Hand-over after the visit to a maker of classroom equipment that sells to primary schools from a catalogue.

They want a tracked companion robot with a screen face. It talks with children over the school's Wi-Fi, shows expressions, answers a touch on the head and drives about on tables and floors. Plan for 5,000 a year. Works cost should stay near 130 euros, with tooling spread over three years.

What they need:

- It stands on a classroom shelf 260 mm wide, 190 mm deep and 280 mm high, however the head was left.
- It weighs no more than 1.9 kg, so that a child can carry it.
- The expression reads from 3 m.
- The face turns up by at least 25 degrees, toward a child sitting in front. The head must not drop when the power goes.
- The moving head must not squeeze a finger with more than 10 N.
- It drives at 0.1 m/s or more, climbs a 10 degree ramp and turns on the spot on carpet.
- It finds the edge of a table and stops, in both directions.
- It senses people and obstacles without a camera. Schools refuse cameras.
- It runs 6 hours on a charge at an average of 5.5 W. Their service bench handles 7.4 V packs, so ours has that voltage.
- It charges within 8 hours from the schools' 5 V, 2 A USB-C chargers. The plug's grip is 12.35 x 6.5 mm.
- A caretaker can change the battery with a screwdriver, and cannot plug it in wrongly.
- Rooms are dry but dusty, and the robot is wiped with a damp cloth.

Children will press the screen, push the head against its travel and lift the robot by it. The customer has no preference on how anything is made or who supplies it.

**Design reasoning**

**What the classroom asks of the drive**

I size the drive at the full 1.9 kg, a weight of 18.6 N. A 10 degree ramp takes 18.6 x sin 10 = 3.2 N, or 1.6 N a track. Turning on carpet is harder, because the tracks scrub sideways. With the tracks 160 mm apart, the weight on road wheels 99 mm apart and friction of 0.8, each track must pull 0.8 x 18.6 x 49.5 / 160 = 4.6 N. Both together come to 6.2 N a track, before belt losses.

**Turning on the tracks, tilting at the neck**

A pan axis would let the head look sideways, but it needs a second servo and bearing. The tracks already turn the robot, so the cost aim decides for one head axis: tilt.

The body hangs between two pods. The battery lies low in the belly, the control board sits above it, and the neck carries the head. The robot is 230 mm wide, 165 mm long and about 218 mm high. The tilt axis lies 168 mm above the floor and 26 mm behind the middle. Fully raised, the head's front upper edge reaches about 255 mm, which the shelf allows.

For the face I take a 5 inch panel, 110.7 x 62.3 mm active. It has room for two eyes 30 mm high, about half a degree each at 3 m. A smaller panel would save little and shrink the eyes.

**Keeping the belt's pull off the motor**

The sprocket could sit directly on the gear motor. The belt would then load the gearbox's small bushes with more than 20 N all the time. Instead the sprocket runs on a 4 mm steel pin held at both ends, and a 30-tooth pinion drives its 33-tooth gear. The motor lies inside the belt's loop, with its tail in the torso.

The motor gives 0.15 N m at 75 rpm. Through 33:30 at 95% that is 0.157 N m at 68 rpm. At the belt's pitch radius of 18.95 mm this makes 8.3 N at 0.135 m/s, against the 6.2 N needed.

The track is natural rubber, cured round an endless polyester ply that fixes its length at 364 mm. Its 52 inner lugs mesh with 17 cogs and run between wheel halves, which also keeps the track from wandering. A spring pushes the idler with about 23 N. That leaves 18 N in the belt, above the peak pull of 0.3 / 0.01895 = 16 N. 

Wheels and sprockets are acetal and run dry on the steel pins. The pinion is die-cast zinc, as it is small and takes the D-shaped shaft.

**A head that stays up and lets go of fingers**

The head is about 0.48 kg, with its weight ahead of the axis. A servo alone could hold it, but would draw current all day and drop it at switch-off. A tension spring therefore carries it. Its rate is about 0.136 N/mm, stretched 43 mm, so 5.8 N acts 28 mm above the axis and gives 0.16 N m.

The servo stalls at 0.7 N m. At the chin, 72 mm ahead of the axis, that would be nearly 10 N, which leaves no margin. A slip clutch passes only 0.35 N m: 40 N on two faces at radii of 13 and 12 mm, with friction of about 0.35. The squeeze is then 0.35 / 0.072 = 4.9 N at the chin. It grows toward the axis, and passes 10 N under the head beside the neck, where the lever is under 35 mm. Before release, a longer neck must keep the gap there wider than a finger, even with the head on its lower stop. Its length has still to be worked out, and so has the way in which the torso's collar, the neck's cover and the harness follow the head up.

The neck's front is an arc of 77 mm radius about the tilt axis. A lip on the chin stays within 1.5 mm of it at every tilt, so no gap opens there. Travel is 2 degrees down and 33 up. Studs stop the head at the lower end, and 3 degrees past the upper one.

**Seeing edges and people without a camera**

An infrared sensor in each nose of each pod looks down 23.5 mm beyond the road wheel's axle. At 0.135 m/s, a reaction of 0.1 s uses 13.5 mm of that. Unloaded, the motor could reach 0.18 m/s, so the controller must limit the speed, and the braking distance has still to be worked out. The belt's ramps stand steep enough to leave the view free. A time-of-flight sensor behind a slot in the chest looks 12 degrees below level for obstacles and people. A foil under the crown feels touch.

**Six hours from two cells**

5.5 W for 6 hours is 33 Wh. One 21700 cell of 5 Ah holds 18.5 Wh. Two in series hold 37 Wh and give the 7.4 V asked for. At 1.15 A the pack takes 5 / 1.15 = 4.3 hours, plus the taper at the end. The USB-C socket sits behind a soft TPE flap at the rear, in an opening of 13 x 7.2 mm.

**Mouldings that serve both sides**

At 5,000 a year, injection moulding suits nearly every shell and frame. Most visible shells are ABS, 2.5 mm thick. The pod halves and the head's side caps have lapped edges against dust. Inner frames are PC-ABS. The neck and drive hub are glass-filled PA6, for stiffness at the pivot.

The pods are symmetrical end to end, so a half turn makes a left one into a right one. Inner half, outer half, top cover and side panel need four moulds instead of eight. Only the track frames are handed.

Moulding asks for draft on every wall, and the seams follow the directions of draw. Snap-in inlays hide the screws in pods, shoulders and ears.

Motors, servo, display, processor module, battery, sensors, speakers and steel pins are bought. The 76 thread-forming screws are of three sorts.

**One harness through the neck**

A single six-core harness, 3 mm thick, carries 5 V and the serial link to the head. It is laid into a slot in the neck's crown before the neck closes, and pressed into a notch in the head's frame, so no plug passes a hole. Between those two points it bends with the tilt. Battery, motor and edge-sensor leads plug in under the control board. The battery has a plug series of its own.

**Building it, and opening it again**

The torso closes round its deck, neck, chest and back panel. Each pod's inner half is screwed on without its drive, so that its screws are reachable. The drive, built in a jig, then slides in and the pod closes over it. The head is built up on the neck. The battery and belly cover come last, from below.

**Check against the brief**

- Shelf: met, 230 mm of 260 wide, under 170 mm of 190 deep at any tilt, and under 260 mm of 280 high with the head pushed to its upper stop. The longer neck may add no more than 20 mm.
- Mass: 1.68 kg expected, to be weighed.
- Talking over Wi-Fi and answering a touch: the parts are in the model, but reception, speech and touch through the shell are to be tested.
- Reading from 3 m: to be tested with the real animations.
- Tilt: met, 33 degrees up against 25.
- Head staying up unpowered: balanced on an estimated head mass, to be tested.
- Finger force: 4.9 N at the chin by calculation, but missed beside the neck, where a finger with a lever under 35 mm can take more than 10 N.
- Speed: met, 0.135 m/s at rated load against 0.1 m/s.
- Ramp and turning: 8.3 N against 6.2 N. Belt losses are to be tested.
- Table edges: to be tested, above all on dark tops.
- No camera: met. How well the robot senses people and obstacles is to be tested. Its one ranging sensor looks ahead only, and the middle of its view meets the floor after 0.49 m. Whether people farther off and obstacles behind need more sensors must be settled before release.
- Average power and 6 hours: 37 Wh against 33 Wh, to be tested with converter losses and an aged pack. If these take more than 4 Wh, it needs cells of higher capacity.
- Voltage: met, 7.4 V.
- Charging: about 5 hours expected while the robot does nothing else, to be tested. The opening clears the plug's grip by 0.3 mm a side, if the grip's corners are rounded. The tolerances between board and back panel must fit into that, and have still to be added up.
- Battery change: met, four screws and a keyed plug.
- Dust and wiping: to be tested. Only some of the seams overlap, and none is sealed. Any that lets water in needs a gasket.
- Pressing the screen, pushing the head and lifting by it: to be tested, once the window's bending toward the panel 2.8 mm behind it and the loads on stop studs and neck screws are calculated.
- Works cost: not costed. Parts, assembly and tooling, shared by 15,000 robots, must be summed against 130 euros. One head axis, brushed motors and shared pod moulds serve it.

The trade-offs are mine. No roller supports the belt between the road wheels, so its middle carries little. A track can pull with 16 N where it enters the pod, which the head's clutch does nothing about. Both ends of each track opening are therefore guarded, by the edge sensor, its shelf and a rib in the pod's outer half. A rib that only held the sensor in would stand 3.5 mm off the tread's pads and 6 mm off the belt between them, which is room for a small fingertip. This one leaves 2 mm and 4.5 mm, and shelf and sensor come within 3 mm of the pads. Shelf and rib end beside the sensor's eye, so its view down stays free. The guard is still to be tried with a probe the size of a child's finger. After a slip, the controller must find the tilt's zero again at the lower stop. There is no mechanical brake; the driver shorts the motors. A fall from a table is not calculated. It could bare sharp edges or crush a cell, so drops from table height must be tested before release, and any shell that breaks, or the battery bay if it gives way, strengthened. The model still has the shorter neck, and lacks any such strengthening. Reaching the control board means opening the torso.

design.py (build123d, millimetres) builds the pieces and their assembly, and ends with product, the parts list, where each made piece names the folder of its shop programs. Its other words: bodies: what moves as one, the first standing still; joins: how the copies of a body hold; joints: a tree, each at 0 in the pose drawn; holds_by: the pair that keeps a setting, or hand, or load; stops: copies that meet at the end of a range; couples: gears, screws, belts and cables; followers: pushed along until they touch; rolls: how it runs on the floor; springs: their two ends; cables: drawn only; order: each copy with the way it comes from, and how far; show: about six seconds of the product at work; along: threaded on before the wire is fixed; bends: pressed aside as the other moves; yearly: how many are made in a year; spec: the ratings, loads, sizes and flows of such a product; turn: leaves its place by turning; drives: what moves each axis. Part 1 of 3:

FILE: design.py
"""A tracked classroom companion with a screen face. The face looks toward -y; its left side is +x."""
import math
from functools import cache

from build123d import *


# ---------------------------------------------------------------- skins
# Pod: the side outline as fractions of half length and half height, from the top centre to the bottom centre.
POD_OUTLINE = [(0, 1), (0.41, 1), (0.77, 0.96), (0.95, 0.78), (1, 0.3), (1, -0.35), (0.975, -0.76), (0.78, -1), (0.4, -1), (0, -1)]
POD_ROWS = [  # x, half length, bottom, top
    (46, 46, 24, 66), (46.3, 61, 16, 73), (47.5, 72, 10.5, 79), (56.5, 78.5, 7, 83.5), (80, 81.5, 5.5, 86),
    (103, 78.5, 7, 83.5), (112, 71, 10.5, 77), (113.8, 52, 23, 67), (114.8, 24, 36, 56)]
# Head: the side outline at the cap's seam, as y, z, share of the keel, share of the neck dish.
HEAD_OUTLINE = [
    (-74.5, 150, 0, 0), (-74.5, 186, 0, 0), (-73.5, 207, 0, 0), (-62, 214.5, 0, 0), (-30, 217, 0, 0), (10, 216, 0, 0), (50, 212, 0, 0),
    (74, 202, 0, 0), (82, 186, 0, 0), (83, 168, 0, 0), (81.5, 153, 0, 0), (66.5, 144.5, 0, 1), (46, 133.5, 0, 1), (31, 126, 0.4, 1),
    (18, 123.5, 1, 0.5), (-10, 123.5, 1, 0), (-35, 124, 1, 0), (-46, 124, 1, 0), (-54, 124.5, 0, 0), (-66, 125.5, 0, 0), (-74, 130, 0, 0)]
HEAD_ROWS = [  # x, front, rear, bottom, top, keel, dish, roundness
    (0, -74.8, 84.5, 123, 218.5, 0, 1, 0), (15, -74.8, 84.5, 123, 218.5, 0, 1, 0), (26, -74.8, 84.2, 123, 218.2, 0, 1, 0),
    (34, -74.7, 83.8, 123, 217.8, 1, 0, 0), (43, -74.4, 83.2, 123.3, 217.3, 1, 0, 0), (51, -74, 80, 124, 216.5, 1, 0, 0),
    (59, -73.5, 75.5, 124.5, 215.5, 0, 0, 0.05), (71, -72, 66, 125.5, 212.5, 0, 0, 0.15), (82.5, -60, 46, 132, 202, 0, 0, 0.4),
    (86, -47, 17, 145, 190, 0, 0, 0.7), (87.5, -30, -6, 158, 177, 0, 0, 0.8)]
KEEL_DROP, DISH_IN, DISH_UP = 7, 3, 5.5
TORSO_ROWS = [  # z, half width, front, rear, half width and height of the chest band
    (19, 24, -36, 38, 12, 0), (19.4, 45, -51.5, 53.5, 18, 0), (22.5, 54, -59, 62, 24, 0), (35, 56, -63, 66, 27, 0), (47, 56, -64, 67.5, 27, 1),
    (56, 56, -69.5, 67, 26, 6), (68, 56, -69.5, 65, 24, 8), (84, 56, -63, 59, 22, 9), (99, 53.5, -56, 50, 21.5, 10), (109, 46, -50.5, 42, 20.5, 9),
    (113.5, 27.5, -47.5, 27.5, 19, 2), (121, 27.2, -42.5, 27, 18, 1), (130, 27.2, -37, 27, 18, 1)]

# ---------------------------------------------------------------- mouldings and screws
WALL, THIN, RIB = 2.5, 1.8, 1.4  # shells, inlays, ribs
GAP = 0.3  # the line between two covers
CORNER_R = 1  # inside, where two walls meet
LIP, LIP_DEPTH, REBATE_DEPTH = 2, 1.35, 1.2  # lap joint: length, and its faces under the skin
DRAFT, BEARING_DRAFT, RIM_DRAFT = 0.75, 0.6, 1  # walls; moulded bores and journals that run; the wheels' rims
SHUT_OFF = 3  # the draft of faces at which the mould's halves shut on each other
SLOPE, SHUT_SLOPE = (math.tan(math.radians(angle)) for angle in (DRAFT, SHUT_OFF))
SCAR, SCAR_D = 0.5, 9  # room behind a seam for the scar of a gate, and its width
BIG = dict(d=2.9, length=9.5, head=5.5, high=2.4, pilot=2.3, clear=3.2, boss=6, well=6.2)  # ST2.9 for plastics
SMALL = dict(d=2.2, length=6.5, head=4.2, high=1.8, pilot=1.7, clear=2.5, boss=4.4, well=4.9)  # ST2.2 for plastics
LONG = {**SMALL, "length": 9.5}
PIN_D, PIN_FREE, EYE_D, LUG_W, LUG_T = 3, 2.4, 3.3, 7, 1.8  # a half shell's pin in a cover's lug
HOOK_W, HOOK_T, HOOK_BARB, HOOK_NOSE, REST_T = 4, 1.2, 0.75, 2.3, 1.1  # an inlay's snap arms, and the ribs that it stands on
HOOK_BACK = HOOK_BARB / math.tan(math.radians(60))  # the height of a barb's back
HARNESS_D, CORD_D = 3, 2  # the head's harness, a sensor's four-core lead
X, Y, Z = Vector(1, 0, 0), Vector(0, 1, 0), Vector(0, 0, 1)
SIDE, FRONT, PLAN = Plane.YZ, Plane.XZ, Plane.XY  # sketched as (y, z), (x, z) and (x, y)
LOW, HIGH = (Align.CENTER, Align.CENTER, Align.MIN), (Align.CENTER, Align.CENTER, Align.MAX)
LEAD_IN, SHEET_R = 0.4, 3  # on turned ends, at the corners of blanks


def oblong(u0, u1, v0, v1, r):
    return [(u0, v0, r), (u1, v0, r), (u1, v1, r), (u0, v1, r)]


# ---------------------------------------------------------------- track and its drive
TRACK_X, TRACK_W = 80, 40
CARCASS, TREAD, PAD, TREAD_W, PAD_W, PAD_L = 1.5, 1.3, 1.2, 5.2, 3.4, 35
PLY_T, PLY_W = 0.3, 39  # the cord ply in the middle of the carcass
ROAD_R, ROAD_Y = 12, 49.5  # a road wheel at each end of the ground run
ROAD_Z = ROAD_R + CARCASS + TREAD + PAD
WHEEL_R, AXLE_Y, AXLE_Z = 18.2, 50.5, 47.4  # the raised sprocket, and an idler of its size
# The idler stands at the rear end of its travel, where the track is fitted. It runs near the middle, once its spring has taken up the wheels' play
IDLER_Y, IDLER_TRAVEL = -AXLE_Y, 3
COGS, LUGS = 17, 52  # on the sprocket, on the track, at a pitch of 7
LUG_L, LUG_H, LUG_ROOT, LUG_TIP, COG_W, COG_L = 8, 3, 3.2, 2, 2.7, 8
WHEEL_OUT, WHEEL_IN, END_PLAY = 19, LUG_L / 2 + 0.5, 0.4  # a wheel's faces from the track's middle
AXLE_D, AXLE_L, AXLE_X, SOCKET_D, SOCKET_BOSS = 4, 50, 54.4, 4.1, 7.6  # dowel pins that stand still, in a socket at each end
HUB_D, HUB_BORE, SPOKES, WHEEL_WALL = 8, 4.2, 6, 2
ROAD_EDGE = 1  # a road wheel's outer edge
SLIDER_EYE, SLIDER_BAR, SLIDER_TAIL = (8.4, 8), (5, 3), 2.5  # the idler's slider: its eye, its bar's section, the y of its end
TENSION_SEAT, TENSION_WEB, TENSION_FOOT, TENSION_FLANGE = -5, 2.2, 75, 4.6  # the frame's web that the spring stands on: y, thickness, the x and y that it reaches to
# Where the idler runs, 23 N on it is 18 N in the track, more than the drive's peak pull of 16 N
TENSION_SPRING = dict(wire=0.9, outer=8, active_coils=9, free_length=28, fitted_length=15.3, ends="closed")
MODULE, WHEEL_TEETH, PINION_TEETH, BACKLASH, GEAR_W = 1, 33, 30, 0.3, 7.5  # last stage
GEAR_RIM, GEAR_ROOT = MODULE * (WHEEL_TEETH - 7.5), MODULE * (WHEEL_TEETH - 2.5)  # the ring under the sprocket's teeth, inside and outside
SPROCKET_SHIFT = 0.25  # the track pulls the sprocket through its play toward the pinion
GEAR_CENTRES = MODULE * (WHEEL_TEETH + PINION_TEETH) / 2 + SPROCKET_SHIFT
MOTOR_Z, MOTOR_FACE = 36, 88.5
MOTOR_Y = AXLE_Y - math.sqrt(GEAR_CENTRES**2 - (MOTOR_Z - AXLE_Z) ** 2)
MOTOR_D, MOTOR_GEARS, MOTOR_CAN, MOTOR_TAIL, MOTOR_HOLES = 25, 21, 31, 6, 17  # 25GA-370 gear motor
MOTOR_BOSS, SHAFT_D, SHAFT_FLAT, SHAFT_L = 7, 4, 3.5, 12
BULKHEAD, CUP_D, CUP_WALL, PINION_W, PINION_PLAY = 2, 33.2, 1.6, 7, 0.04
FRAME_X = TRACK_X + WHEEL_OUT + WALL
FRAME_OUTLINE = [(-54.2, 11.6, 4.5), (54.2, 11.6, 4.5), (58.5, 50.5, 5), (39, 64.5, 5), (-39, 64.5, 5), (-58.5, 50.5, 5)]
FRAME_SCREWS, FRAME_FOOT = [(-31.5, 17), (31.5, 17), (0, 55.5)], 62

# ---------------------------------------------------------------- pod
POD_FACE = POD_ROWS[0][0]
# The edges of openings and covers lean a few tenths where they lie along the draw
TRACK_OPENING = [(TRACK_X - 22, -10, 4), (TRACK_X + 22, -10, 4), (TRACK_X + 22, 20.4, 4), (TRACK_X, 20.7, 0), (TRACK_X - 22, 20.4, 4)]
POD_COVER = [(TRACK_X - 20.1, 66.1, 6.5), (TRACK_X, 65.8, 0), (TRACK_X + 20.1, 66.1, 6.5), (TRACK_X + 19.6, 100, 2), (TRACK_X - 19.6, 100, 2)]
COVER_PINS, COVER_LUG = [(y, 74.5) for y in (-50, -20, 20, 50)], 18.3
COVER_STEP_W, COVER_STEP_Y, COVER_STEP_Z = 26, 74.4, 71
COVER_GATE = Vector(TRACK_X + 20, 68, 75)
PANEL = oblong(-62, 62, 23.5, 69, 17)
PANEL_FLOOR, PANEL_HOOKS = 108.3, (PANEL, 46, 104.3)  # hooks: outline, their z, the x that they catch at
PANEL_RESTS = [((y, 29), (y, 63)) for y in (-45, -15, 15, 45)]
KEEPER_X, KEEPER_HALF, KEEPER_GAP, KEEPER_HOLE = TRACK_X + WHEEL_OUT + 0.6, 8.5, 10, 23  # two ribs keep the pinion on its shaft
PANEL_SLOTS, SLOT_W, SLOT_L, SLOT_Z, SLOT_FLOOR = (-7, 0, 7), 2, 9.5, 33, 113.7
POD_SCREWS = [(-36, 59.5), (36, 59.5), (-40.5, 28.5), (40.5, 28.5)]  # outer half to track frame
MOUNT_SCREWS, MOUNT_PAD = [(-40, 30), (40, 30), (-31, 64.5), (31, 64.5)], POD_FACE + 3  # pod to torso
MOUNT_DOWELS, DOWEL_D = [(-14, 60), (14, 60)], 4
MOTOR_HOLE, LEAD_WAY = MOTOR_D + 0.8, oblong(-19, MOTOR_Y, MOTOR_Z - 8, MOTOR_Z + 8, 6)  # the motor's tail, and the pod's plugs, pass into the torso
# An edge sensor in each nose of a pod looks down through the track's opening, 23 ahead of the road wheel and over the track's outer half
EDGE_SIZE, EDGE_EYE, EDGE_AT = (21, 4.4, 3), (4, 4.4, 1.4), Vector(81, 73, 22.6)
EDGE_RIB, EDGE_CLIP = 1.2, Vector(53.5, 56, 27)  # the ribs that it lies between, the fork for its lead

# ---------------------------------------------------------------- torso
NECK_TOP = 125.2
POD_RELIEF = [(POD_FACE, 0, 3), (75, 0, 3), (75, 84.5, 3), (POD_FACE, 84, 13)]  # the torso's side follows the pod
BELLY_FRONT, BELLY_REAR = ([(-34.3, 5, 2), (34.3, 5, 2), (33.8, top - 0.2, 9), (0, top + 0.25, 0), (-33.8, top - 0.2, 9)] for top in (42.3, 45.1))
BELLY_SCREWS, BELLY_SEAT, BELLY_RIBS = [(x, y) for x in (-16, 16) for y in (-45, 45)], 41, (-22, 0, 22)
BACK = [(-20.7, 30, 0), (20.7, 30, 0), (20.7, 140, 0), (-20.7, 140, 0)]
BACK_GATE = Vector(17, 64.5, 45)
BACK_PINS, CHEST_PINS, TORSO_LUG = [(55.5, 74), (40.5, 97)], [(-53.4, 80.2), (-38, 109.5)], 18.2
HATCH = oblong(-15.5, 15.5, 49, 67.8, 4.5)
HATCH_FLOOR, PEG_X, PEG_Z, PEG_D, TETHER_L = 62.4, 11, 58.5, 3, 6
SHOULDER = oblong(-29, 28, 85.6, 96.3, 5)
SHOULDER_FLOOR, SHOULDER_Z = 46.5, 91
SHOULDER_HOOKS, SHOULDER_RESTS = (SHOULDER, SHOULDER_Z, SHOULDER_FLOOR - THIN), [((y, 87.5), (y, 94.5)) for y in (-20, -4, 17)]
NECK_MOUNTS = [(-10.9, SHOULDER_Z), (2.9, SHOULDER_Z)]  # torso half to neck frame
STALK_FRONT, STALK_REAR, CRADLE_X, CRADLE_L, CRADLE_Z = -18, 10, 19.5, 7.5, (114.5, 121)  # the neck's stalk, and the ribs that steady it
CHEST_HALF, CHEST_TILT = 19.6, 22.5
CHEST = Plane((0, -62.2, 83.8), X, (0, -math.cos(math.radians(CHEST_TILT)), math.sin(math.radians(CHEST_TILT))))  # on the button's axis
CHEST_OUTLINE = [(-CHEST_HALF, -CHEST_HALF - 0.8, CHEST_HALF), (CHEST_HALF, -CHEST_HALF - 0.8, CHEST_HALF), (CHEST_HALF, 70, 2), (-CHEST_HALF, 70, 2)]
CHEST_GATE = CHEST.from_local_coords((CHEST_HALF, 12, -3))
SENSOR_V, SENSOR_DIP = 21.2, 12  # the ranging sensor looks out through the slot, so far under level that its 18 degree cone takes in the floor
SENSOR_SLOT = oblong(-4.7, 4.7, SENSOR_V - 1.1, SENSOR_V + 1.1, 1.1)
RANGER_BOARD, RANGER_TOP, RANGER_CHIP, RANGER_BACK = (13, 8.5, 1), 2, (4.4, 2.4, 1), 3.7  # its board, that board's edge over the chip, its depth behind the slot
AIM = Vector(0, -1, 0).rotate(Axis.X, SENSOR_DIP)
RANGER = Plane(CHEST.from_local_coords((0, SENSOR_V, -0.6)) - AIM * RANGER_BACK, X, AIM)  # the face of its board
RANGER_ROOM = [(20.6, -4, 0), (24.6, -4, 0), (24.5, -2.6, 0), (23.6, -2, 0), (22.3, -1.25, 0), (20.6, -1.25, 0)]  # clears the chip and its cone, as (v, w)
SURROUND_R, RING_R, BUTTON_R, RING_TOP = 17, 10.6, 9, 1.3
GATE_FLAT = 0.6  # on the button's flange, so that its gate's scar clears the light ring
SURROUND_SEAT, RING_STEP, CONE_TOP, CONE_FOOT, BUTTON_FOOT = -3.4, -1.1, -1.5, -2.7, -3.7  # along the button's axis
KEY_BOARD_W, KEY_BOARD, KEY_SCREWS = -9, oblong(-13.5, 13.5, -19.5, 22, 3), [(-9.8, 18.5), (9.8, 18.5), (0, -15.8)]
SWITCH_H, SWITCH_TRAVEL = 5, 0.25
DECK_Z, DECK_T, DECK_HALF = 50, 2, 41
DECK_SIDE = [(11, -39, 2), (11, -48.6, 2), (21, -48.6, 2), (21, -39, 1.5), (DECK_HALF, -39, 4), (DECK_HALF, 55, 14)]  # bares the sockets under the board
DECK = DECK_SIDE + [(-x, y, r) for x, y, r in DECK_SIDE[::-1]]
DECK_SCREWS = [(-30, 46.5), (36, 46.5)]  # torso half to torso frame
BATTERY, BAY_LOW, BATTERY_LEAD = (43, 72, 22), 30, 34  # two 21700 cells
PAD_SIZE, PAD_FIT = (36, 60, 5), 3.4  # foam over the battery, and its squeezed thickness
BATTERY_Z = DECK_Z - PAD_FIT - BATTERY[2]
PCB, PCB_HOLE = 1.6, 2.4
MAIN_Z, MAIN_SCREWS = 55.5, [(x, y) for x in (-27, 27) for y in (-33, 46)]
USB_Y = 60  # the board's edge under the socket
MAIN_SIDE = [(31, -56.5, 3), (31, 50, 2), (7.5, 50, 1), (7.5, USB_Y, 1)]
MAIN_BOARD = MAIN_SIDE + [(-x, y, r) for x, y, r in MAIN_SIDE[::-1]]
USB_Z = MAIN_Z + PCB + 1.6
USB_PORT = oblong(-6.5, 6.5, USB_Z - 3.6, USB_Z + 3.6, 1.6)  # passes the 12.35 x 6.5 grip of a USB Type-C plug

# ---------------------------------------------------------------- neck
PIVOT_Y, PIVOT_Z = 26, 168  # the tilt axis is the barrel's
TILT_DOWN, TILT_UP = 2, 33  # at the lower end the head lies on its stop, with the chin 1.4 off the chest
STOP_D, STOP_R, STOP_LOW, STOP_SPARE, STOP_GAP = 5.5, 45, 38, 3, 0.7  # studs on cheeks and neck, that meet at the lower end and past the upper
NECK_HALF, NECK_WALL, NECK_CROWN, NECK_CHIN = 24.2, 2.2, 182, 126
HOOD_R, HOOD_ARC = 77, math.radians(30)  # the neck's front is an arc about the tilt axis, that shuts the head's opening at every tilt
HOOD_Y, HOOD_Z = PIVOT_Y - HOOD_R, PIVOT_Z - HOOD_R * math.tan(HOOD_ARC / 2)
NECK_OUTLINE = [(STALK_FRONT, 84.5, 4), (STALK_REAR, 84.5, 4), (STALK_REAR, 132, 3), (34, 134, 6), (56, 150, 8), (56, NECK_CROWN, 10), (HOOD_Y, NECK_CROWN, 8),
                (HOOD_Y, HOOD_Z, HOOD_R), (HOOD_Y + (HOOD_Z - NECK_CHIN) * math.tan(HOOD_ARC), NECK_CHIN, 3), (STALK_FRONT, NECK_CHIN, 3)]
NECK_ROOM = [(y, z, max(r, 4)) for y, z, r in NECK_OUTLINE]  # a wall inside this, with room for the corners' radius
NECK_SCREWS, NECK_JOIN, NECK_REGISTER = [(-33, 171), (-26, 137), (42, 151)], 13, 1.5
NECK_WAY, NECK_WAY_HALF = oblong(-13, 5, 60, 87.6, 0.5), 9  # for the cables, through the neck's foot
BARREL_R, BARREL_HALF, BARREL_EDGE = 42, 27.3, 5
BARREL_WALL, BARREL_TOP = 2, 172
BARREL_SIDE = [(PIVOT_Y + 1, 110, 1), (80, 110, 1), (80, BARREL_TOP - 40 * SHUT_SLOPE, 1), (40, BARREL_TOP, 2), (39, 159, 4), (PIVOT_Y + 1, 151, 3)]
BARREL_SCREW, NECK_REAR = (19.3, 164), 56
PIVOT_D, PIVOT_JOURNAL, PIVOT_BORE, PIVOT_BUSH = 12, 11.94, 9, (14, 6, 20, 1)  # bush: outside, length, flange, its thickness
NECK_CLIP, NECK_EXIT, CHEEK_CLIP = Vector(-11, -4, 110), Vector(-14, PIVOT_Y, NECK_CROWN), (-14, 197)  # the harness lies in these, and bends between the last two
# Raises the head's nose with 0.16 N m when level and 0.12 at the upper end, as much as its weight pulls it down
BALANCE_SPRING = dict(wire=0.6, outer=7, active_coils=36, free_length=33, fitted_length=76, ends="hooks")
BALANCE_ROD, BALANCE_BOSS = Vector(0, -30, 196), 19  # a pin between the cheeks takes its front hook
FIN_HOLE, FIN_EDGE = 2.4, 2  # a fin on the neck takes its rear hook
PIVOT_FLANGE, PIVOT_FLANGE_T, PIVOT_SCREWS = 26, 2, [(-9.8, 0), (9.8, 0)]
SERVO_L, SERVO_W, SERVO_UP, SERVO_DOWN, SERVO_AXIS, SERVO_COLLAR = 32, 15, 6, 20, 8, 3.5  # mini servo
SERVO_EARS, SERVO_EAR_T, SERVO_HOLES, SERVO_NOSE, SERVO_HUMP, SERVO_PILOT = 43, 2, 38, 12, (8, 7), 19.2
SPLINE_D, SPLINE_DEPTH, SPLINE_TEETH, SPLINE_L, SPLINE_PLAY = 5.9, 0.3, 25, 3.6, 0.02  # 25T servo spline
SERVO_X = 11.9  # the ears' underside
SERVO_SCREWS = [(PIVOT_Y + SERVO_AXIS - SERVO_L / 2 + side * SERVO_HOLES / 2, PIVOT_Z) for side in (-1, 1)]

# ---------------------------------------------------------------- head
HEAD_SEAM, REAR_SEAM, FACE_Z = 43, 169.6, 168.2
LIP_GATES = {"top": Vector(HEAD_SEAM + LIP, -22, 215), "bottom": Vector(HEAD_SEAM + LIP, -10, 119)}
NECK_OPENING = [(-29, -45.6, 1.5), (29, -45.6, 1.5), (29, 69.2, 5), (-29, 69.2, 5)]
CHIN_LIP, CHIN_HALF = [(-46.2, 124, 0), (-42.6, 131, 0.4), (-44.2, 131.8, 0.4), (-48, 124.6, 0)], 27.4  # runs 0.9 off the neck's hood, and keeps fingers out
CHEEK_X, CHEEK_SEAT, CHEEK_POST = 28.3, 35.5, 42
PIVOT_SEAT = CHEEK_X - 0.4 - PIVOT_BUSH[3]  # the neck's face under a bush's flange
CROWN_RIBS = [(-45, 201), (10, 200.4)]  # (y, z) of their feet, over the cheeks
DRIVE_SOCKET, DRIVE_WEB, DRIVE_HOLE, DRIVE_WELL = 3.1, 2, 2.7, 6.6  # the drive hub on the servo
# The hub's flange is a slip clutch: 40 N on two faces at radii of 13 and 12 lets go at 0.35 N m, half the servo's stall torque and 4.9 N at the chin
CLUTCH_D, CLUTCH_RING, CLUTCH_SPIGOT, CLUTCH_SCREWS = 28, 2, 19.8, [(-18, 0), (18, 0)]
SHIM_D, SHIM_T, WAVE_ID, WAVE_T, WAVE_HIGH = 20, 0.5, 20.3, 0.3, 0.9  # DIN 988 shim, and a wave washer at its working height, 1.8 when free
CLUTCH_SEAT, CLUTCH_T, CLUTCH_HOLE = CHEEK_SEAT + PIVOT_FLANGE_T + SHIM_T + WAVE_HIGH, 1.2, 8
CLUTCH_PLATE = [(-25, 0, 3.5), (0, -18, 14), (25, 0, 3.5), (0, 18, 14)]
DRIVE_L, TUBE_L = CHEEK_SEAT - SERVO_X - SERVO_UP - SERVO_COLLAR - SPLINE_L + DRIVE_SOCKET, CHEEK_SEAT - NECK_HALF + NECK_WALL
CHEEK_OUTLINE = [(-60.3, 135.5, 2), (-44, 135.5, 2), (-42, 131, 2), (18, 131, 6), (62, 154, 6), (62, 178, 10), (30, 200, 14), (-60.3, 201, 2), (-60.3, 193.5, 2),
                 (-44, 192, 4), (-44, 145, 4), (-60.3, 143, 2)]
CHEEK_FEET, FOOT_X, FOOT_T, FOOT_HALF, GUSSET_H, FOOT_LIP = [(-37, 133), (46, 148)], 37, 2.2, 4.7, 7, 1.2  # (y, z) of their undersides
CARRIER_SCREWS = [(-56.3, FACE_Z + side * 29) for side in (-1, 1)]  # cheek to display carrier
BEZEL_FRONT, WINDOW_Y, WINDOW_T, BEZEL_BACK, BEZEL_RIM = -74.8, -70.9, 1.5, -67.6, 2
# The long edges of the bezel are crowned by 0.6, for the draft of the caps
BEZEL_SIDE = [(59, -34.5, 9), (59, -15.6, 1), (64.5, -13.8, 3), (64.5, 13.8, 3), (59, 15.6, 1), (59, 34.5, 9), (0, 35.1, 0)]
BEZEL = [(x, FACE_Z + z, r) for x, z, r in BEZEL_SIDE] + [(-x, FACE_Z - z, r) for x, z, r in BEZEL_SIDE]
DISPLAY, ACTIVE = (118.6, 64.8, 2.4), (110.7, 62.3)  # 5 inch panel, 127 across its active area
MASK = oblong(-55.7, 55.7, FACE_Z - 31.4, FACE_Z + 31.4, 5.7)  # bares the active area, inside the black ledge that the window is bonded to
BEZEL_SCREWS, BEZEL_POST = [(x, FACE_Z + z) for x in (-62, 62) for z in (-10, 10)], -61.5
GASKET, GASKET_WEB, GASKET_FIT = (117.6, 68.4, 1.5), (3.1, 2.8), 1  # foam between bezel and display, and its squeezed thickness
CARRIER_Y, CARRIER_T, CARRIER_EAR = BEZEL_BACK + GASKET_FIT + DISPLAY[2], 2, 14
FLEX_WAY = oblong(-12, 12, FACE_Z - 30, FACE_Z - 25.5, 1)
HOST_Y, HOST_BOARD, HOST_HOLES = -58.6, oblong(-50, 50, -23.5, 23.5, 2), [(x, z) for x in (-46, 46) for z in (-19.5, 19.5)]
HOST_SCREWS = [(x, FACE_Z + z) for x, z in HOST_HOLES]
MODULE_SIZE, MODULE_AT, SPREADER = (40, 30, 2.8), (0, 5), (52, 36, 1)
EAR_Y, EAR_Z, EAR_R, EAR_REAR, EAR_FALL = -18.3, FACE_Z, 19.8, 20.5, math.radians(6)
EAR_BROW = EAR_Y + EAR_R * math.tan(EAR_FALL / 2)  # behind it the ear's upper edge falls
EAR = [(EAR_Y - EAR_R, EAR_Z - EAR_R, EAR_R), (EAR_REAR, EAR_Z - EAR_R, 12), (EAR_REAR, EAR_Z + EAR_R - (EAR_REAR - EAR_BROW) * math.tan(EAR_FALL), 11),
       (EAR_BROW, EAR_Z + EAR_R, EAR_R), (EAR_Y - EAR_R, EAR_Z + EAR_R, EAR_R)]
EAR_FLOOR, EAR_HOOKS = 79, (EAR, EAR_Z, 75.6)
EAR_RESTS = [((y, EAR_Z + z - 1.5), (y, EAR_Z + z + 1.5)) for y, z in ((-16, -15.7), (-16, 15.7), (-33.5, 0), (13, -4))]
DISC_R, DISC_TOP, DISC_SEAT, DISH_R, DISH_DEPTH, DOME_R, DOME_H = 18, 92.5, 83.6, 10.5, 3, 7.5, 2
EAR_SLOTS, EAR_SLOT_R, EAR_SLOT = range(-40, 33, 12), 23.4, (6, 1.7)
CAP_SCREWS = [(-28.5, EAR_Z - 10), (-28.5, EAR_Z + 10), (11.5, EAR_Z + 11)]
SPEAKER_Y, SPEAKER_D, SPEAKER_H = -7, 28, 5
MIC_X, MIC_Y, MIC_PORT = 38.6, -58.4, 5.4
MIC_D, MIC_H, BOOT_SEAT, BOOT_D, BOOT_SNOUT, BOOT_FLOOR = 6, 2.2, 127.6, 8.2, 3.3, 1
STRIP_SCREW, STRIP_Y, STRIP_T, STRIP_FLOOR = 21.4, 82, 2.5, 1.1
STRIP = oblong(-STRIP_SCREW - 3.9, STRIP_SCREW + 3.9, REAR_SEAM - 3.9, REAR_SEAM + 3.9, 3.9)
STRIP_GATE = Vector(0, STRIP_Y + 0.55, STRIP[2][1])
FOIL = oblong(-24, 24, -35, 5, 5)  # touch electrode under the crown

# ---------------------------------------------------------------- sockets, each with its keyed plug
PLUGS = {  # JST, upright: length, width, height when mated. Battery and harness each have a series of their own, so that neither fits a motor's socket
    "XH5": (14.9, 5.75, 9.8), "PH6": (13.9, 4.5, 8), "PH3": (7.9, 4.5, 8), "ZH6": (10.5, 3.5, 5.6), "SH6": (8, 2.9, 6.3), "SH4": (6, 2.9, 6.3), "SH2": (4, 2.9, 6.3)}
CONTROL = Plane((0, 0, MAIN_Z + PCB))  # the parts' side of each board
KEYS = CHEST.offset(KEY_BOARD_W)
HOST = Plane((0, HOST_Y + PCB, FACE_Z), -X, Y)
UNDER_CONTROL, BEHIND_KEYS = (Plane(plane.offset(-PCB).origin, -X, -plane.z_dir) for plane in (CONTROL, KEYS))
SOCKETS = {  # board, kind, x, y, angle; those under the control board are plugged last, with the belly cover off
    "battery": (UNDER_CONTROL, "XH5", 0, -44, 0), "left motor": (UNDER_CONTROL, "PH6", -25.5, -46.5, 90), "right motor": (UNDER_CONTROL, "PH6", 25.5, -46.5, 270),
    "left front edge": (UNDER_CONTROL, "SH4", -4.5, -52.5, 0), "left rear edge": (UNDER_CONTROL, "SH4", -13.5, -52.5, 0),
    "right front edge": (UNDER_CONTROL, "SH4", 4.5, -52.5, 0), "right rear edge": (UNDER_CONTROL, "SH4", 13.5, -52.5, 0),
    "harness": (CONTROL, "ZH6", -8, -5, 0), "servo": (CONTROL, "PH3", 9, -5, 0), "keys": (CONTROL, "SH6", -16, -28, 0),
    "key board": (BEHIND_KEYS, "SH6", 0, 8, 0), "ranger": (BEHIND_KEYS, "SH4", 0, 15.5, 0),
    "head": (HOST, "SH6", 42, 0, 90), "right speaker": (HOST, "SH2", 36, 17, 0), "left speaker": (HOST, "SH2", -36, 17, 0),
    "right mic": (HOST, "SH2", 36, -17, 0), "left mic": (HOST, "SH2", -36, -17, 0), "touch": (HOST, "SH2", -44, 11, 90)}
ANTENNA, ANTENNA_AT, COAX_AT, FLEX_AT = (30, 9, 0.3), (-5, 193), (-29, 14.5), (0, -18)


# ---------------------------------------------------------------- skins and features
def blend(points, t, closed=False):
    """The point at t of the cubic B-spline that the points control."""
    count = len(points)
    first = math.floor(t) if closed else min(max(math.floor(t), 0), count - 2)
    f = t - first
    if not closed:
        points = [*points, [2 * a - b for a, b in zip(points[-1], points[-2])], [2 * a - b for a, b in zip(points[0], points[1])]]
    weights = ((1 - f) ** 3, 3 * f**3 - 6 * f * f + 4, -3 * f**3 + 3 * f * f + 3 * f + 1, f**3)
    near = [points[(first + k - 1) % len(points)] for k in range(4)]
    return [sum(w * p[i] for w, p in zip(weights, near)) / 6 for i in range(3)]


def ring(net, t, depth=0.0, flat=None):
    """The section at t of the skin over a net of control points, moved inward by depth; flat is the coordinate that is kept level."""
    here, behind, ahead = ([blend(column, t + dt) for column in zip(*net)] for dt in (0, -0.01, 0.01))
    count, points = 2 * len(here), []
    for k in range(count):
        along = Vector(blend(ahead, k / 2, True)) - Vector(blend(behind, k / 2, True))
        around = Vector(blend(here, k / 2 + 0.01, True)) - Vector(blend(here, k / 2 - 0.01, True))
        points.append(list(Vector(blend(here, k / 2, True)) + along.cross(around).normalized() * depth))
    if flat is not None:
        level = sum(p[flat] for p in points) / count
        points = [[level if i == flat else v for i, v in enumerate(p)] for p in points]
    points, halves = [Vector(p) for p in points], []
    for start in (0, count // 2):
        run = [points[(start + k) % count] for k in range(count // 2 + 1)]
        ways = [(points[(k + 1) % count] - points[k - 1]) / 2 for k in (start, (start + count // 2) % count)]
        halves.append(Edge.make_spline(run, ways, parameters=list(range(len(run))), scale=False))
    return Wire(halves)


def lofted(net, depth, first, last, axis, steps=3):
    """The solid between sections first and last of a net whose rows follow that axis."""
    count = round((last - first) * steps)
    return Solid.make_loft([ring(net, first + (last - first) * k / count, depth, axis if k in (0, count) else None) for k in range(count + 1)])


def pod_net():
    outline = POD_OUTLINE + [(-u, v) for u, v in POD_OUTLINE[-2:0:-1]]
    return [[(x, -u * half, (low + top) / 2 + v * (top - low) / 2) for u, v in outline] for x, half, low, top in POD_ROWS]


def head_net():
    (y0, y1), (z0, z1) = ((min(p[i] for p in HEAD_OUTLINE), max(p[i] for p in HEAD_OUTLINE)) for i in (0, 1))
    rows = []
    for x, front, rear, low, top, keel, dish, roundness in HEAD_ROWS:
        rows.append([])
        for y, z, on_keel, in_dish in HEAD_OUTLINE[::-1]:
            u, v = 2 * (y - y0) / (y1 - y0) - 1, 2 * (z - z0) / (z1 - z0) - 1
            pull = 1 - roundness + roundness / math.hypot(u, v)
            rows[-1].append((x, (front + rear + u * pull * (rear - front)) / 2 - DISH_IN * dish * in_dish,
                             (low + top + v * pull * (top - low)) / 2 - KEEL_DROP * keel * on_keel + DISH_UP * dish * in_dish))
    return [[(-x, y, z) for x, y, z in row] for row in rows[:0:-1]] + rows


def torso_net():
    rows = []
    for z, half, front, rear, band, proud in TORSO_ROWS:
        chest = front + proud
        depth = rear - chest
        side = [(0, front), (0.65 * band, front + 0.4), (band, front + 1.4 + 0.05 * proud), (0.8 * band + 0.2 * half, chest + 0.03 * depth),
                (0.96 * half, chest + 0.06 * depth), (half, chest + 0.32 * depth), (half, rear - 0.32 * depth),
                (0.95 * half, rear - 0.06 * depth), (0.45 * half, rear - 0.005 * depth), (0, rear)]
        plan = side + [(-x, y) for x, y in side[-2:0:-1]]
        rows.append([(x, y, z) for x, y in plan[5:] + plan[:5]])
    return rows


@cache
def pod_skin(depth=0.0):
    return lofted(pod_net(), depth, 0, len(POD_ROWS) - 1, 0)


@cache
def head_skin(depth=0.0):
    """The middle of the head, a little past both seams."""
    middle = len(HEAD_ROWS) - 1
    return lofted(head_net(), depth, middle - 5, middle + 5, 0)


@cache
def cap_skin(depth=0.0):
    """The left side of the head, from a little inside the seam."""
    middle = len(HEAD_ROWS) - 1
    return lofted(head_net(), depth, middle + 3, 2 * middle, 0)


@cache
def torso_skin(depth=0.0):
    return lofted(torso_net(), depth, 0, len(TORSO_ROWS) - 1, 2)


def rounded(corners, grow=0.0):
    """The outline through corners (u, v, radius), listed anticlockwise, moved outward by grow."""
    arcs = []
    for before, (u, v, r), after in zip(corners[-1:] + corners[:-1], corners, corners[1:] + corners[:1]):
        tip = Vector(u, v)
        come, go = (tip - Vector(before[:2])).normalized(), (Vector(after[:2]) - tip).normalized()
        turn = math.atan2(come.cross(go).Z, come.dot(go))
        side = math.copysign(1, turn)
        out = [Vector(way.Y, -way.X) for way in (come, (come + go).normalized(), go)]
        centre = tip - come * r * abs(math.tan(turn / 2)) - out[0] * side * r
        radius = max(r + side * grow, 0.2) if r else 0
        centre += out[1] * (side * (r - radius) + grow) / math.cos(turn / 2)
        arcs.append([centre + way * side * radius for way in out])
    edges = []
    for arc, following in zip(arcs, arcs[1:] + arcs[:1]):
        if (arc[2] - arc[0]).length > 1e-4:
            edges.append(Edge.make_three_point_arc(*arc))
        if (following[0] - arc[2]).length > 1e-4:
            edges.append(Edge.make_line(arc[2], following[0]))
    return Wire(edges)


def prism(plane, corners, start, end, grow=0.0, draft=0.0):
    """The outline drawn from start to end along the plane's normal; it narrows by the draft on its way."""
    first = plane.offset(start) * rounded(corners, grow)
    if not draft:
        return Solid.extrude(Face(first), plane.z_dir * (end - start))
    return Solid.make_loft([first, plane.offset(end) * rounded(corners, grow - abs(end - start) * math.tan(math.radians(draft)))], ruled=True)


def rod(start, way, length, d, draft=DRAFT):
    """A round feature of diameter d at start, that widens by the draft along way."""
    plane = Plane(start, z_dir=way)
    if not draft:
        return Solid.make_cylinder(d / 2, length, plane)
    return Solid.make_cone(d / 2, d / 2 + length * math.tan(math.radians(draft)), length, plane)


def block(x0, x1, y0, y1, z0, z1):
    return Solid.make_box(abs(x1 - x0), abs(y1 - y0), abs(z1 - z0), Plane((min(x0, x1), min(y0, y1), min(z0, z1))))


def boss(face, way, screw, length=40):
    """A screw boss whose end lies at face and whose root lies along way."""
    return rod(face, way, length, screw["boss"])


def pilot(face, way, screw, depth=None):
    return rod(Vector(face) - way * 0.01, way, depth or screw["length"], screw["pilot"] + 0.1, -DRAFT)


def well(foot, way, screw, length=60):
    """The tube that sinks a screw's head to a floor at foot; it opens along way."""
    return rod(foot, way, length, screw["well"] + 2 * RIB)


def well_bore(foot, way, screw, length=60):
    return rod(Vector(foot) + way * THIN, way, length, screw["well"]).fuse(clearance(foot, way, screw))


def clearance(foot, way, screw, length=3):
    return rod(Vector(foot) - way * 0.01, way, length, screw["clear"])


def pin(centre, way, wall):
    """A pin with a lead-in through a lug at centre; its root lies along way, and a web ties it to the wall in that direction."""
    tip, nose = Vector(centre) - way * 2.5, 0.6
    stem = rod(tip, way, nose, PIN_D - 0.7, 30).fuse(rod(tip + way * nose, way, 45, PIN_D - 0.7 + 2 * nose * math.tan(math.radians(30))))
    return [stem, prism(Plane(centre, wall, way), oblong(0, 12, -RIB / 2, RIB / 2, 0.3), PIN_FREE, 40, draft=-0.5)]


def lug(eye, way):
    """A cover's lug round a pin that lies along x; its root lies along way."""
    plane = Plane(eye, X, way)
    return prism(plane, oblong(-LUG_T / 2, LUG_T / 2, -LUG_W / 2, LUG_W / 2, 0.5), -LUG_W / 2, 16, draft=-DRAFT)


def eye(centre):
    return rod(Vector(centre) - X * 2, X, 4, EYE_D, 0)


def rests(lines, floor):
    """The ribs on which an inlay stands in its pocket."""
    half = REST_T / 2
    return [prism(SIDE, oblong(y0 - half, y1 + half, z0 - half, z1 + half, 0.3), floor, floor + 10, draft=-DRAFT) for (y0, z0), (y1, z1) in lines]


def hook_band(z, catch, wide):
    """The band across an inlay in which its two hooks lie."""
    return prism(SIDE, oblong(-90, 90, z - wide / 2, z + wide / 2, 0), catch - HOOK_NOSE, catch + 14, draft=-SHUT_OFF)


def hooks(outline, z, catch):
    """A snap arm at each end of an inlay, flush with its edge: it goes in with 7 N, and its back holds 30 N and lets go when pried."""
    steps = [(6, -0.1), (0.05, 0), (0.05 - HOOK_BACK, HOOK_BARB), (-HOOK_BACK - 0.25, HOOK_BARB), (-HOOK_NOSE, -0.25)]
    skirt = Solid.make_loft([SIDE.offset(catch + x) * rounded(outline, grow) for x, grow in steps], ruled=True)
    skirt = skirt.fuse(prism(SIDE, outline, catch + steps[0][0], catch + 14, -0.1))
    return (skirt & hook_band(z, catch, HOOK_W)).cut(prism(SIDE, outline, catch - HOOK_NOSE, catch + 14, 0.15 - HOOK_T, 1.5)).solids()


def hook_ledges(outline, z, catch, floor):
    """Behind a pocket's floor, the ledges that an inlay's hooks catch on."""
    return (prism(SIDE, outline, catch, floor - 1, RIB + 0.1) & hook_band(z, catch, HOOK_W + 3.2)).cut(prism(SIDE, outline, catch, floor, -0.5)).solids()


def hook_windows(outline, z, catch, floor):
    """The windows for an inlay's hooks in its pocket's floor, with room for them to bend."""
    band = prism(SIDE, outline, floor, catch - 1, 0.1, -DRAFT) & block(catch - 2, floor + 1, -90, 90, z - HOOK_W / 2 - 0.6, z + HOOK_W / 2 + 0.6)
    return band.cut(prism(SIDE, outline, catch - 1, floor, -HOOK_T - 1.1)).solids()


def cable_slot(centre, way, along, d):
    """A slot that grips a cable of diameter d at centre; it opens along way."""
    half = d / 2 - 0.1
    return prism(Plane(centre, way, along), [(-d / 2, -half, half - 0.05), (5, -half - 0.1, 0), (5, half + 0.1, 0), (-d / 2, half, half - 0.05)], -3, 3)


def cable_clip(centre, way, across, length, d=HARNESS_D):
    """A fork on a post of that length, for a cable at centre; it opens along way."""
    post = prism(Plane(centre, across, way), oblong(-d / 2 - 2.5, d / 2 + 2.5, -1, 1, 0.4), d, -length, draft=-DRAFT)
    return post.cut(cable_slot(centre, way, way.cross(across), d))


def within(skin, features):
    """What of these features lies inside the skin."""
    return [solid for feature in features for solid in (feature & skin).solids()]


def scar_room(skin, gate, way):
    """In the inner half of a shell's edge, room for the scar of its neighbour's gate, which points along way."""
    return within(skin(WALL / 2), [rod(gate - way, way, 1 + GAP / 2 + SCAR, SCAR_D, -DRAFT)])


def inside_corners(part, axis, at):
    """The edges in which walls meet the flat faces that lie at that place along the axis."""
    faces = part.faces().filter_by(axis).filter_by_position(axis, at - 0.01, at + 0.01)
    return [edge for face in faces for edge in face.edges() if any(part.is_inside(edge @ 0.5 + face.normal_at() * 0.1 + (edge % 0.5).cross(face.normal_at()) * off) for off in (-0.1, 0.1))]


def eased(room, axis, end, radius=CORNER_R):
    """A room whose floor, its first (0) or last (-1) face along the axis, runs into its walls with that radius."""
    return room.fillet(radius, room.faces().sort_by(axis)[end].edges())


def lap(net, row, depth, x0, x1):
    """The skin's section at that row, depth under the skin, drawn along x from x0 to x1."""
    face = Face(ring(net, row, depth, 0))
    return Solid.extrude(face.translate((x0 - face.center().X, 0, 0)), X * (x1 - x0))


def gear_outline(teeth, less=0.0):
    """Involute teeth of 20 degrees, the first on the x axis, with so much less all round."""
    pitch, angle = MODULE * teeth / 2, math.radians(20)
    base, root, tip = pitch * math.cos(angle), pitch - 1.25 * MODULE - less, pitch + MODULE - less

    def flank(r):
        pressure = math.acos(min(base / r, 1))
        return (math.pi * MODULE - BACKLASH) / 4 / pitch - less / base + math.tan(angle) - angle - math.tan(pressure) + pressure

    edges = []
    for k in range(teeth):
        spot = lambda r, side, n=k: Vector(r, 0).rotate(Axis.Z, math.degrees(2 * math.pi * n / teeth + side * flank(r)))
        edges += [Edge.make_three_point_arc(*(spot(r, -1) for r in (root, pitch, tip))), Edge.make_line(spot(tip, -1), spot(tip, 1)),
                  Edge.make_three_point_arc(*(spot(r, 1) for r in (tip, pitch, root))), Edge.make_line(spot(root, 1), spot(root, -1, k + 1))]
    return Face(Wire(edges))


def spline_points(grow=0.0):
    """The tips and roots of the servo's output spline."""
    return [Vector(SPLINE_D / 2 + grow - SPLINE_DEPTH * (k % 2), 0).rotate(Axis.Z, 180 * k / SPLINE_TEETH) for k in range(2 * SPLINE_TEETH)]


def mirror_image(shape):
    return shape.mirror(Plane.YZ)


# ---------------------------------------------------------------- pods
POD_MIDDLE = len(POD_ROWS) // 2
WHEELS = {"drive wheel": (AXLE_Y, AXLE_Z, WHEEL_R), "idler": (IDLER_Y, AXLE_Z, WHEEL_R), "front wheel": (-ROAD_Y, ROAD_Z, ROAD_R), "rear wheel": (ROAD_Y, ROAD_Z, ROAD_R)}
ROAD_SOCKETS = [(y, ROAD_Z, 0) for y in (-ROAD_Y, ROAD_Y)]  # y, z, and the play each way along y
IDLER_SLOTS = [(end * (AXLE_Y + IDLER_TRAVEL / 2), AXLE_Z, IDLER_TRAVEL / 2) for end in (-1, 1)]
FRAME_SOCKETS = [*ROAD_SOCKETS, IDLER_SLOTS[0], (AXLE_Y, AXLE_Z, 0)]
POD_SOCKETS = [*ROAD_SOCKETS, *IDLER_SLOTS]  # either end may be the front; the track pulls the sprocket's axle to its slot's end


@cache
def pod_shell():
    """The pod's wall, without the places of the track and the top cover."""
    with BuildPart() as shell:
        add(pod_skin())
        add(pod_skin(WALL), mode=Mode.SUBTRACT)
        add([prism(FRONT, TRACK_OPENING, -100, 100), prism(FRONT, POD_COVER, -100, 100, GAP / 2)], mode=Mode.SUBTRACT)
    return shell.part


def round_ended(socket, d):
    y, z, play = socket
    return oblong(y - play - d / 2, y + play + d / 2, z - d / 2, z + d / 2, d / 2)


def axle_socket(socket, face, floor):
    """The seat of an axle's end, from its lead-in at face to its floor."""
    outline, way = round_ended(socket, SOCKET_D), math.copysign(1, floor - face)
    return [prism(SIDE, outline, floor, face, draft=-BEARING_DRAFT), prism(SIDE, outline, face, face + way * 2 * LEAD_IN, LEAD_IN, 40)]


def edge_ribs(end):
    """A shelf with a lip, and a rib above it: an edge sensor slides between them until its eye meets the shelf."""
    (long, wide, high), (x, y, z) = EDGE_SIZE, EDGE_AT
    near, far, top = y - wide / 2 - 0.25, y + 2 * wide, z + high + 0.25
    shelf = [(near - 1, z - EDGE_RIB, 0.3), (far, z - EDGE_RIB, 0), (far, z - 0.2, 0), (near, z - 0.2, 0.2), (near, z + 1.2, 0.3), (near - 1, z + 1.2, 0.3)]
    tip = x + long / 2 - EDGE_EYE[0] - 0.1
    ribs = [prism(SIDE, outline, tip, POD_FACE, draft=-0.6) for outline in (shelf, oblong(y, far, top, top + EDGE_RIB - 0.2, 0.3))]
    return [rib if end > 0 else rib.mirror(FRONT) for rib in ribs]

def make_pod_inner():
    face, floor = TRACK_X - WHEEL_OUT - END_PLAY, AXLE_X - 0.1
    ribs = edge_ribs(-1) + edge_ribs(1)
    with BuildPart() as half:
        add(pod_shell())
        add(within(pod_skin(WALL / 2), ribs))
        add(block(TRACK_X + LIP, 130, -100, 100, 0, 100), mode=Mode.SUBTRACT)
        add(block(TRACK_X - GAP / 2, 90, -100, 100, 0, 100) - lap(pod_net(), POD_MIDDLE, LIP_DEPTH, 70, 100), mode=Mode.SUBTRACT)  # leaves the lip
        add(within(pod_skin(WALL + 0.3), [rib & block(TRACK_X, 130, -100, 100, 0, 100) for rib in ribs]))  # their tips reach into the outer half
        seats = [prism(SIDE, round_ended(socket, SOCKET_BOSS), face, POD_FACE, draft=-DRAFT) for socket in POD_SOCKETS]
        seats += [prism(SIDE, oblong(y - RIB, y + RIB, z - 9, z - AXLE_D / 2, 0.3), TRACK_OPENING[0][0] - 0.5, POD_FACE, draft=-DRAFT) for y, z, _ in ROAD_SOCKETS]  # tie them to the floor
        posts = [boss((FRAME_FOOT, y, z), -X, BIG) for y, z in FRAME_SCREWS]
        pads = [rod((MOUNT_PAD, y, z), -X, 4, 7.5, 10) for y, z in MOUNT_SCREWS]
        pins = [solid for y, z in COVER_PINS for solid in pin((TRACK_X - COVER_LUG, y, z), -X, Z)]
        clips = [cable_clip(Vector(EDGE_CLIP.X, end * EDGE_CLIP.Y, EDGE_CLIP.Z), X, Z, 8, CORD_D) for end in (-1, 1)]
        add(within(pod_skin(WALL / 2), seats + posts + pads + pins + clips))
        add([rod((POD_FACE + 1, y, z), -X, 3.4, DOWEL_D, -2) for y, z in MOUNT_DOWELS])
        add([cut for socket in POD_SOCKETS for cut in axle_socket(socket, face, floor)], mode=Mode.SUBTRACT)
        add([prism(SIDE, round_ended(socket, AXLE_D - 1.4), floor, floor - 4, draft=DRAFT) for socket in POD_SOCKETS], mode=Mode.SUBTRACT)
        add([pilot((FRAME_FOOT, y, z), -X, BIG, 12) for y, z in FRAME_SCREWS], mode=Mode.SUBTRACT)
        add([clearance((POD_FACE, y, z), X, BIG, 4) for y, z in MOUNT_SCREWS], mode=Mode.SUBTRACT)
        with BuildSketch(SIDE.offset(POD_FACE - 1)):  # the motor's tail and the leads pass here, on either side of the robot
            with Locations((0, MOTOR_Z)):
                SlotCenterToCenter(2 * MOTOR_Y, MOTOR_HOLE)
        extrude(amount=6, mode=Mode.SUBTRACT)
    return half.part


def make_pod_outer():
    with BuildPart() as half:
        add(pod_shell())
        add(block(30, TRACK_X + GAP / 2, -100, 100, 0, 100), mode=Mode.SUBTRACT)
        add(lap(pod_net(), POD_MIDDLE, REBATE_DEPTH, 70, TRACK_X + LIP), mode=Mode.SUBTRACT)
        pins = [solid for y, z in COVER_PINS for solid in pin((TRACK_X + COVER_LUG, y, z), X, Z)]
        add(within(pod_skin(WALL / 2), [prism(SIDE, PANEL, PANEL_FLOOR - THIN, 120, THIN, -1), *pins]))
        add(prism(SIDE, PANEL, PANEL_FLOOR, 120, 0.1, -1), mode=Mode.SUBTRACT)
        add(hook_ledges(*PANEL_HOOKS, PANEL_FLOOR))
        add([*hook_windows(*PANEL_HOOKS, PANEL_FLOOR), *scar_room(pod_skin, COVER_GATE, X)], mode=Mode.SUBTRACT)
        for end in (-1, 1):
            for z in (MOTOR_Z - KEEPER_GAP / 2, MOTOR_Z + KEEPER_GAP / 2):
                keeper = oblong(end * MOTOR_Y - KEEPER_HALF, end * MOTOR_Y + KEEPER_HALF, z - RIB / 2, z + RIB / 2, 0.3)
                add(prism(SIDE, keeper, KEEPER_X, PANEL_FLOOR - 1, draft=-DRAFT))
            middle = EDGE_AT.Z + EDGE_SIZE[2] / 2
            stop = oblong(*sorted((end * (EDGE_AT.Y - 3), end * 80)), middle - EDGE_RIB / 2, middle + EDGE_RIB / 2, 0.3)  # shuts the edge sensor in, and fingers out at the tread
            add(within(pod_skin(WALL / 2), [prism(SIDE, stop, EDGE_AT.X + EDGE_SIZE[0] / 2 + 0.1, 115, draft=-0.6)]))
        add([clearance((PANEL_FLOOR - THIN, y, z), X, SMALL) for y, z in POD_SCREWS], mode=Mode.SUBTRACT)
    return half.part


def make_pod_cover():
    eyes = [(TRACK_X + side * COVER_LUG, y, z) for side in (-1, 1) for y, z in COVER_PINS]
    with BuildPart() as cover:
        add(prism(FRONT, POD_COVER, -100, 100, -GAP / 2))
        add(pod_skin(), mode=Mode.INTERSECT)
        add(pod_skin(WALL), mode=Mode.SUBTRACT)
        add(within(pod_skin(WALL / 2), [lug(centre, Z) for centre in eyes]))
        add([eye(centre) for centre in eyes], mode=Mode.SUBTRACT)
        for end in (-1, 1):  # the crease at each end
            step = oblong(TRACK_X - COVER_STEP_W / 2, TRACK_X + COVER_STEP_W / 2, end * (COVER_STEP_Y + 4) - 4, end * (COVER_STEP_Y + 4) + 4, 2)
            add(within(pod_skin(WALL / 2), [prism(PLAN, step, COVER_STEP_Z - THIN, COVER_STEP_Z + 6, THIN, -8)]))  # the wall follows it inside
            add(prism(PLAN, step, COVER_STEP_Z, COVER_STEP_Z + 6, draft=-8), mode=Mode.SUBTRACT)
    return cover.part


def make_side_panel():
    with BuildPart() as panel:
        add(prism(SIDE, PANEL, PANEL_FLOOR, 120, -0.1))
        add(pod_skin(), mode=Mode.INTERSECT)
        add(pod_skin(THIN), mode=Mode.SUBTRACT)
        add(within(pod_skin(THIN / 2), [*rests(PANEL_RESTS, PANEL_FLOOR), *hooks(*PANEL_HOOKS)]))
        with BuildSketch(SIDE.offset(SLOT_FLOOR)):
            with Locations(*[(y, SLOT_Z) for y in PANEL_SLOTS]):
                SlotOverall(SLOT_L, SLOT_W, rotation=90)
        extrude(amount=3, mode=Mode.SUBTRACT)
    return panel.part


def track_line(out):
    """The way round the four wheels, so far outside the track's inner face, as (y, z); it starts behind the sprocket."""
    wheels = [(Vector(y, z), r + out) for y, z, r in WHEELS.values()]
    pairs = list(zip(wheels, wheels[1:] + wheels[:1]))
    normals = [(b - a).normalized().rotate(Axis.Z, -math.degrees(math.acos((ra - rb) / (b - a).length))) for (a, ra), (b, rb) in pairs]
    arc = lambda centre, r, start, end: Edge.make_three_point_arc(*(centre + way * r for way in (start, (start + end).normalized(), end)))
    edges = []
    for ((a, ra), (b, rb)), start, end in zip(pairs, [X, *normals], normals):
        edges += [arc(a, ra, start, end), Edge.make_line(a + end * ra, b + end * rb)]
    return Wire([*edges, arc(*wheels[0], normals[-1], X)])


def cleats(start, high, root, tip, length):
    """A trapezoid bar at every pitch of the track, from start to start + high outside its inner face."""
    section = Face(Wire.make_polygon([(start, -root / 2), (start + high, -tip / 2), (start + high, tip / 2), (start, root / 2)]))
    bar, middle = Solid.extrude(section.translate((-CARCASS / 2, 0, -length / 2)), Z * length), track_line(CARCASS / 2)
    return [bar.moved(Plane(middle @ (k / LUGS), (middle % (k / LUGS)).cross(Z), Z).location) for k in range(LUGS)]


def make_cord_ply():
    """Lies on the track's pitch line and keeps its length. One edge is flush with the track's, since it stands on the mould's floor"""
    with BuildPart() as ply:
        with BuildSketch(PLAN.offset(-TRACK_W / 2)):
            add(Face(track_line((CARCASS + PLY_T) / 2)))
            add(Face(track_line((CARCASS - PLY_T) / 2)), mode=Mode.SUBTRACT)
        extrude(amount=PLY_W)
    return ply.part


def make_track():
    """Cured round its cord ply, in the shape in which it lies on its wheels."""
    with BuildPart() as track:
        with BuildSketch():
            add(Face(track_line(CARCASS)))
            add(Face(track_line(0)), mode=Mode.SUBTRACT)
        extrude(amount=TRACK_W / 2, both=True)
        ribs = cleats(CARCASS - 0.6, TREAD + 0.6, TREAD_W + 0.2, TREAD_W - 0.6, TRACK_W)
        pads = cleats(CARCASS + TREAD, PAD, PAD_W, PAD_W - 0.7, PAD_L)
        lugs = cleats(0.3, -LUG_H - 0.3, LUG_ROOT + 0.1, LUG_TIP, LUG_L)
        add(ribs + pads + lugs, clean=False)
        add(make_cord_ply(), mode=Mode.SUBTRACT, clean=False)
    return track.part


def hub_bore(end):
    """A wheel's running bore with its lead-ins. It widens toward the hub's inner end, as the rim does, so the rim lies flat on the track."""
    mouths = [rod((0, 0, z), way, 2 * LEAD_IN, HUB_BORE + wider * LEAD_IN, -40) for z, way, wider in ((end, Z, 3), (WHEEL_OUT, -Z, 2))]
    return [rod((0, 0, WHEEL_OUT), -Z, WHEEL_OUT - end, HUB_BORE, BEARING_DRAFT), *mouths]


def spokes(reach, root, tip):
    section = oblong(HUB_D / 2 - 0.8, reach, -RIB / 2, RIB / 2, 0.3)
    return [prism(PLAN.rotated((0, 0, 360 * (k + 0.5) / SPOKES)), section, root, tip, draft=DRAFT) for k in range(SPOKES)]


def wheel_half(radius, hub_end, edge):
    """The track's lugs run between two of these; z = 0 is the track's middle."""
    web = WHEEL_OUT - WHEEL_WALL
    with BuildPart() as wheel:
        add(rod((0, 0, WHEEL_IN), Z, WHEEL_OUT - WHEEL_IN, 2 * radius, -RIM_DRAFT))
        fillet(wheel.edges().group_by(Axis.Z)[-1], edge)
        add(rod((0, 0, WHEEL_IN), Z, web - WHEEL_IN, 2 * (radius - WHEEL_WALL), -DRAFT), mode=Mode.SUBTRACT)
        add(rod((0, 0, hub_end), Z, web + 0.5 - hub_end, HUB_D))
        fillet(inside_corners(wheel.part, Axis.Z, web), CORNER_R)
        add(spokes(radius - 1.5, web + 0.5, web - 6))
        add(hub_bore(hub_end), mode=Mode.SUBTRACT)
    return wheel.part


def make_wheel():
    """Half an idler, or the plain half beside a sprocket"""
    return wheel_half(WHEEL_R, SLIDER_EYE[1] / 2 + 0.1, CORNER_R + WHEEL_WALL)


def make_road_wheel():
    return wheel_half(ROAD_R, 0.05, ROAD_EDGE)


def make_sprocket():
    """Cogs for the track's lugs, a rim and the last stage's wheel in one; z = 0 is the track's middle"""
    gear, hub_end = WHEEL_OUT - GEAR_W, -SLIDER_EYE[1] / 2
    cog = oblong(WHEEL_R - LUG_H - 0.2, WHEEL_R - 0.3, -COG_W / 2 - 0.15, COG_W / 2 + 0.15, 0.8)
    with BuildPart() as sprocket:
        add(rod((0, 0, WHEEL_IN), Z, gear - WHEEL_IN, 2 * WHEEL_R, -RIM_DRAFT))
        add(rod((0, 0, WHEEL_IN), Z, gear - WHEEL_WALL - WHEEL_IN, 2 * (WHEEL_R - WHEEL_WALL), -DRAFT), mode=Mode.SUBTRACT)
        add(rod((0, 0, hub_end), Z, gear - 1 - hub_end, HUB_D))
        fillet(inside_corners(sprocket.part, Axis.Z, gear - WHEEL_WALL), CORNER_R)
        add([prism(PLAN.rotated((0, 0, 360 * (k + 0.5) / COGS)), cog, gear - 1.5, WHEEL_IN - COG_L, draft=DRAFT) for k in range(COGS)])
        extrude(Pos(0, 0, gear) * gear_outline(WHEEL_TEETH), GEAR_W, Z)
        add(rod((0, 0, gear), Z, GEAR_W, GEAR_RIM), mode=Mode.SUBTRACT)
        add(rod((0, 0, WHEEL_OUT), -Z, GEAR_W + 1, HUB_D))
        fillet([edge for edge in inside_corners(sprocket.part, Axis.Z, gear) if edge.is_closed], CORNER_R)
        add(spokes(GEAR_RIM / 2 + 0.6, gear - 0.5, WHEEL_OUT - 2))
        add(hub_bore(hub_end), mode=Mode.SUBTRACT)
    return sprocket.part


def make_slider():
    """Its eye holds the idler's axle between the wheel's halves, and its tail guides the spring that pushes on its shoulder"""
    (d, wide), (high, thick) = SLIDER_EYE, SLIDER_BAR
    shoulder = TENSION_SEAT - TENSION_SPRING["fitted_length"] - IDLER_Y
    side = [(d / 2 - 1.2, high / 2, 0), (shoulder - 3, high / 2, 1), (shoulder - 2.4, 4.5, 0.5), (shoulder, 4.5, 0.3), (shoulder, high / 2, 0.3), (SLIDER_TAIL - IDLER_Y, high / 2, 1.5)]
    with BuildPart() as slider:
        add([rod((0, 0, 0), way, wide / 2, d, -DRAFT) for way in (Z, -Z)])
        add(prism(PLAN, [(u, -v, r) for u, v, r in side] + side[::-1], -thick / 2, thick / 2))
        Hole(SOCKET_D / 2)
        add([rod(way * wide / 2, -way, 2 * LEAD_IN, SOCKET_D + 2 * LEAD_IN, -40) for way in (Z, -Z)], mode=Mode.SUBTRACT)
    return slider.part


def coil_spring(size):
    with BuildPart() as spring:
        Cylinder(size["outer"] / 2, size["fitted_length"], align=LOW)
        Hole(size["outer"] / 2 - size["wire"])
    return spring.part


def make_tension_spring():
    return coil_spring(TENSION_SPRING)
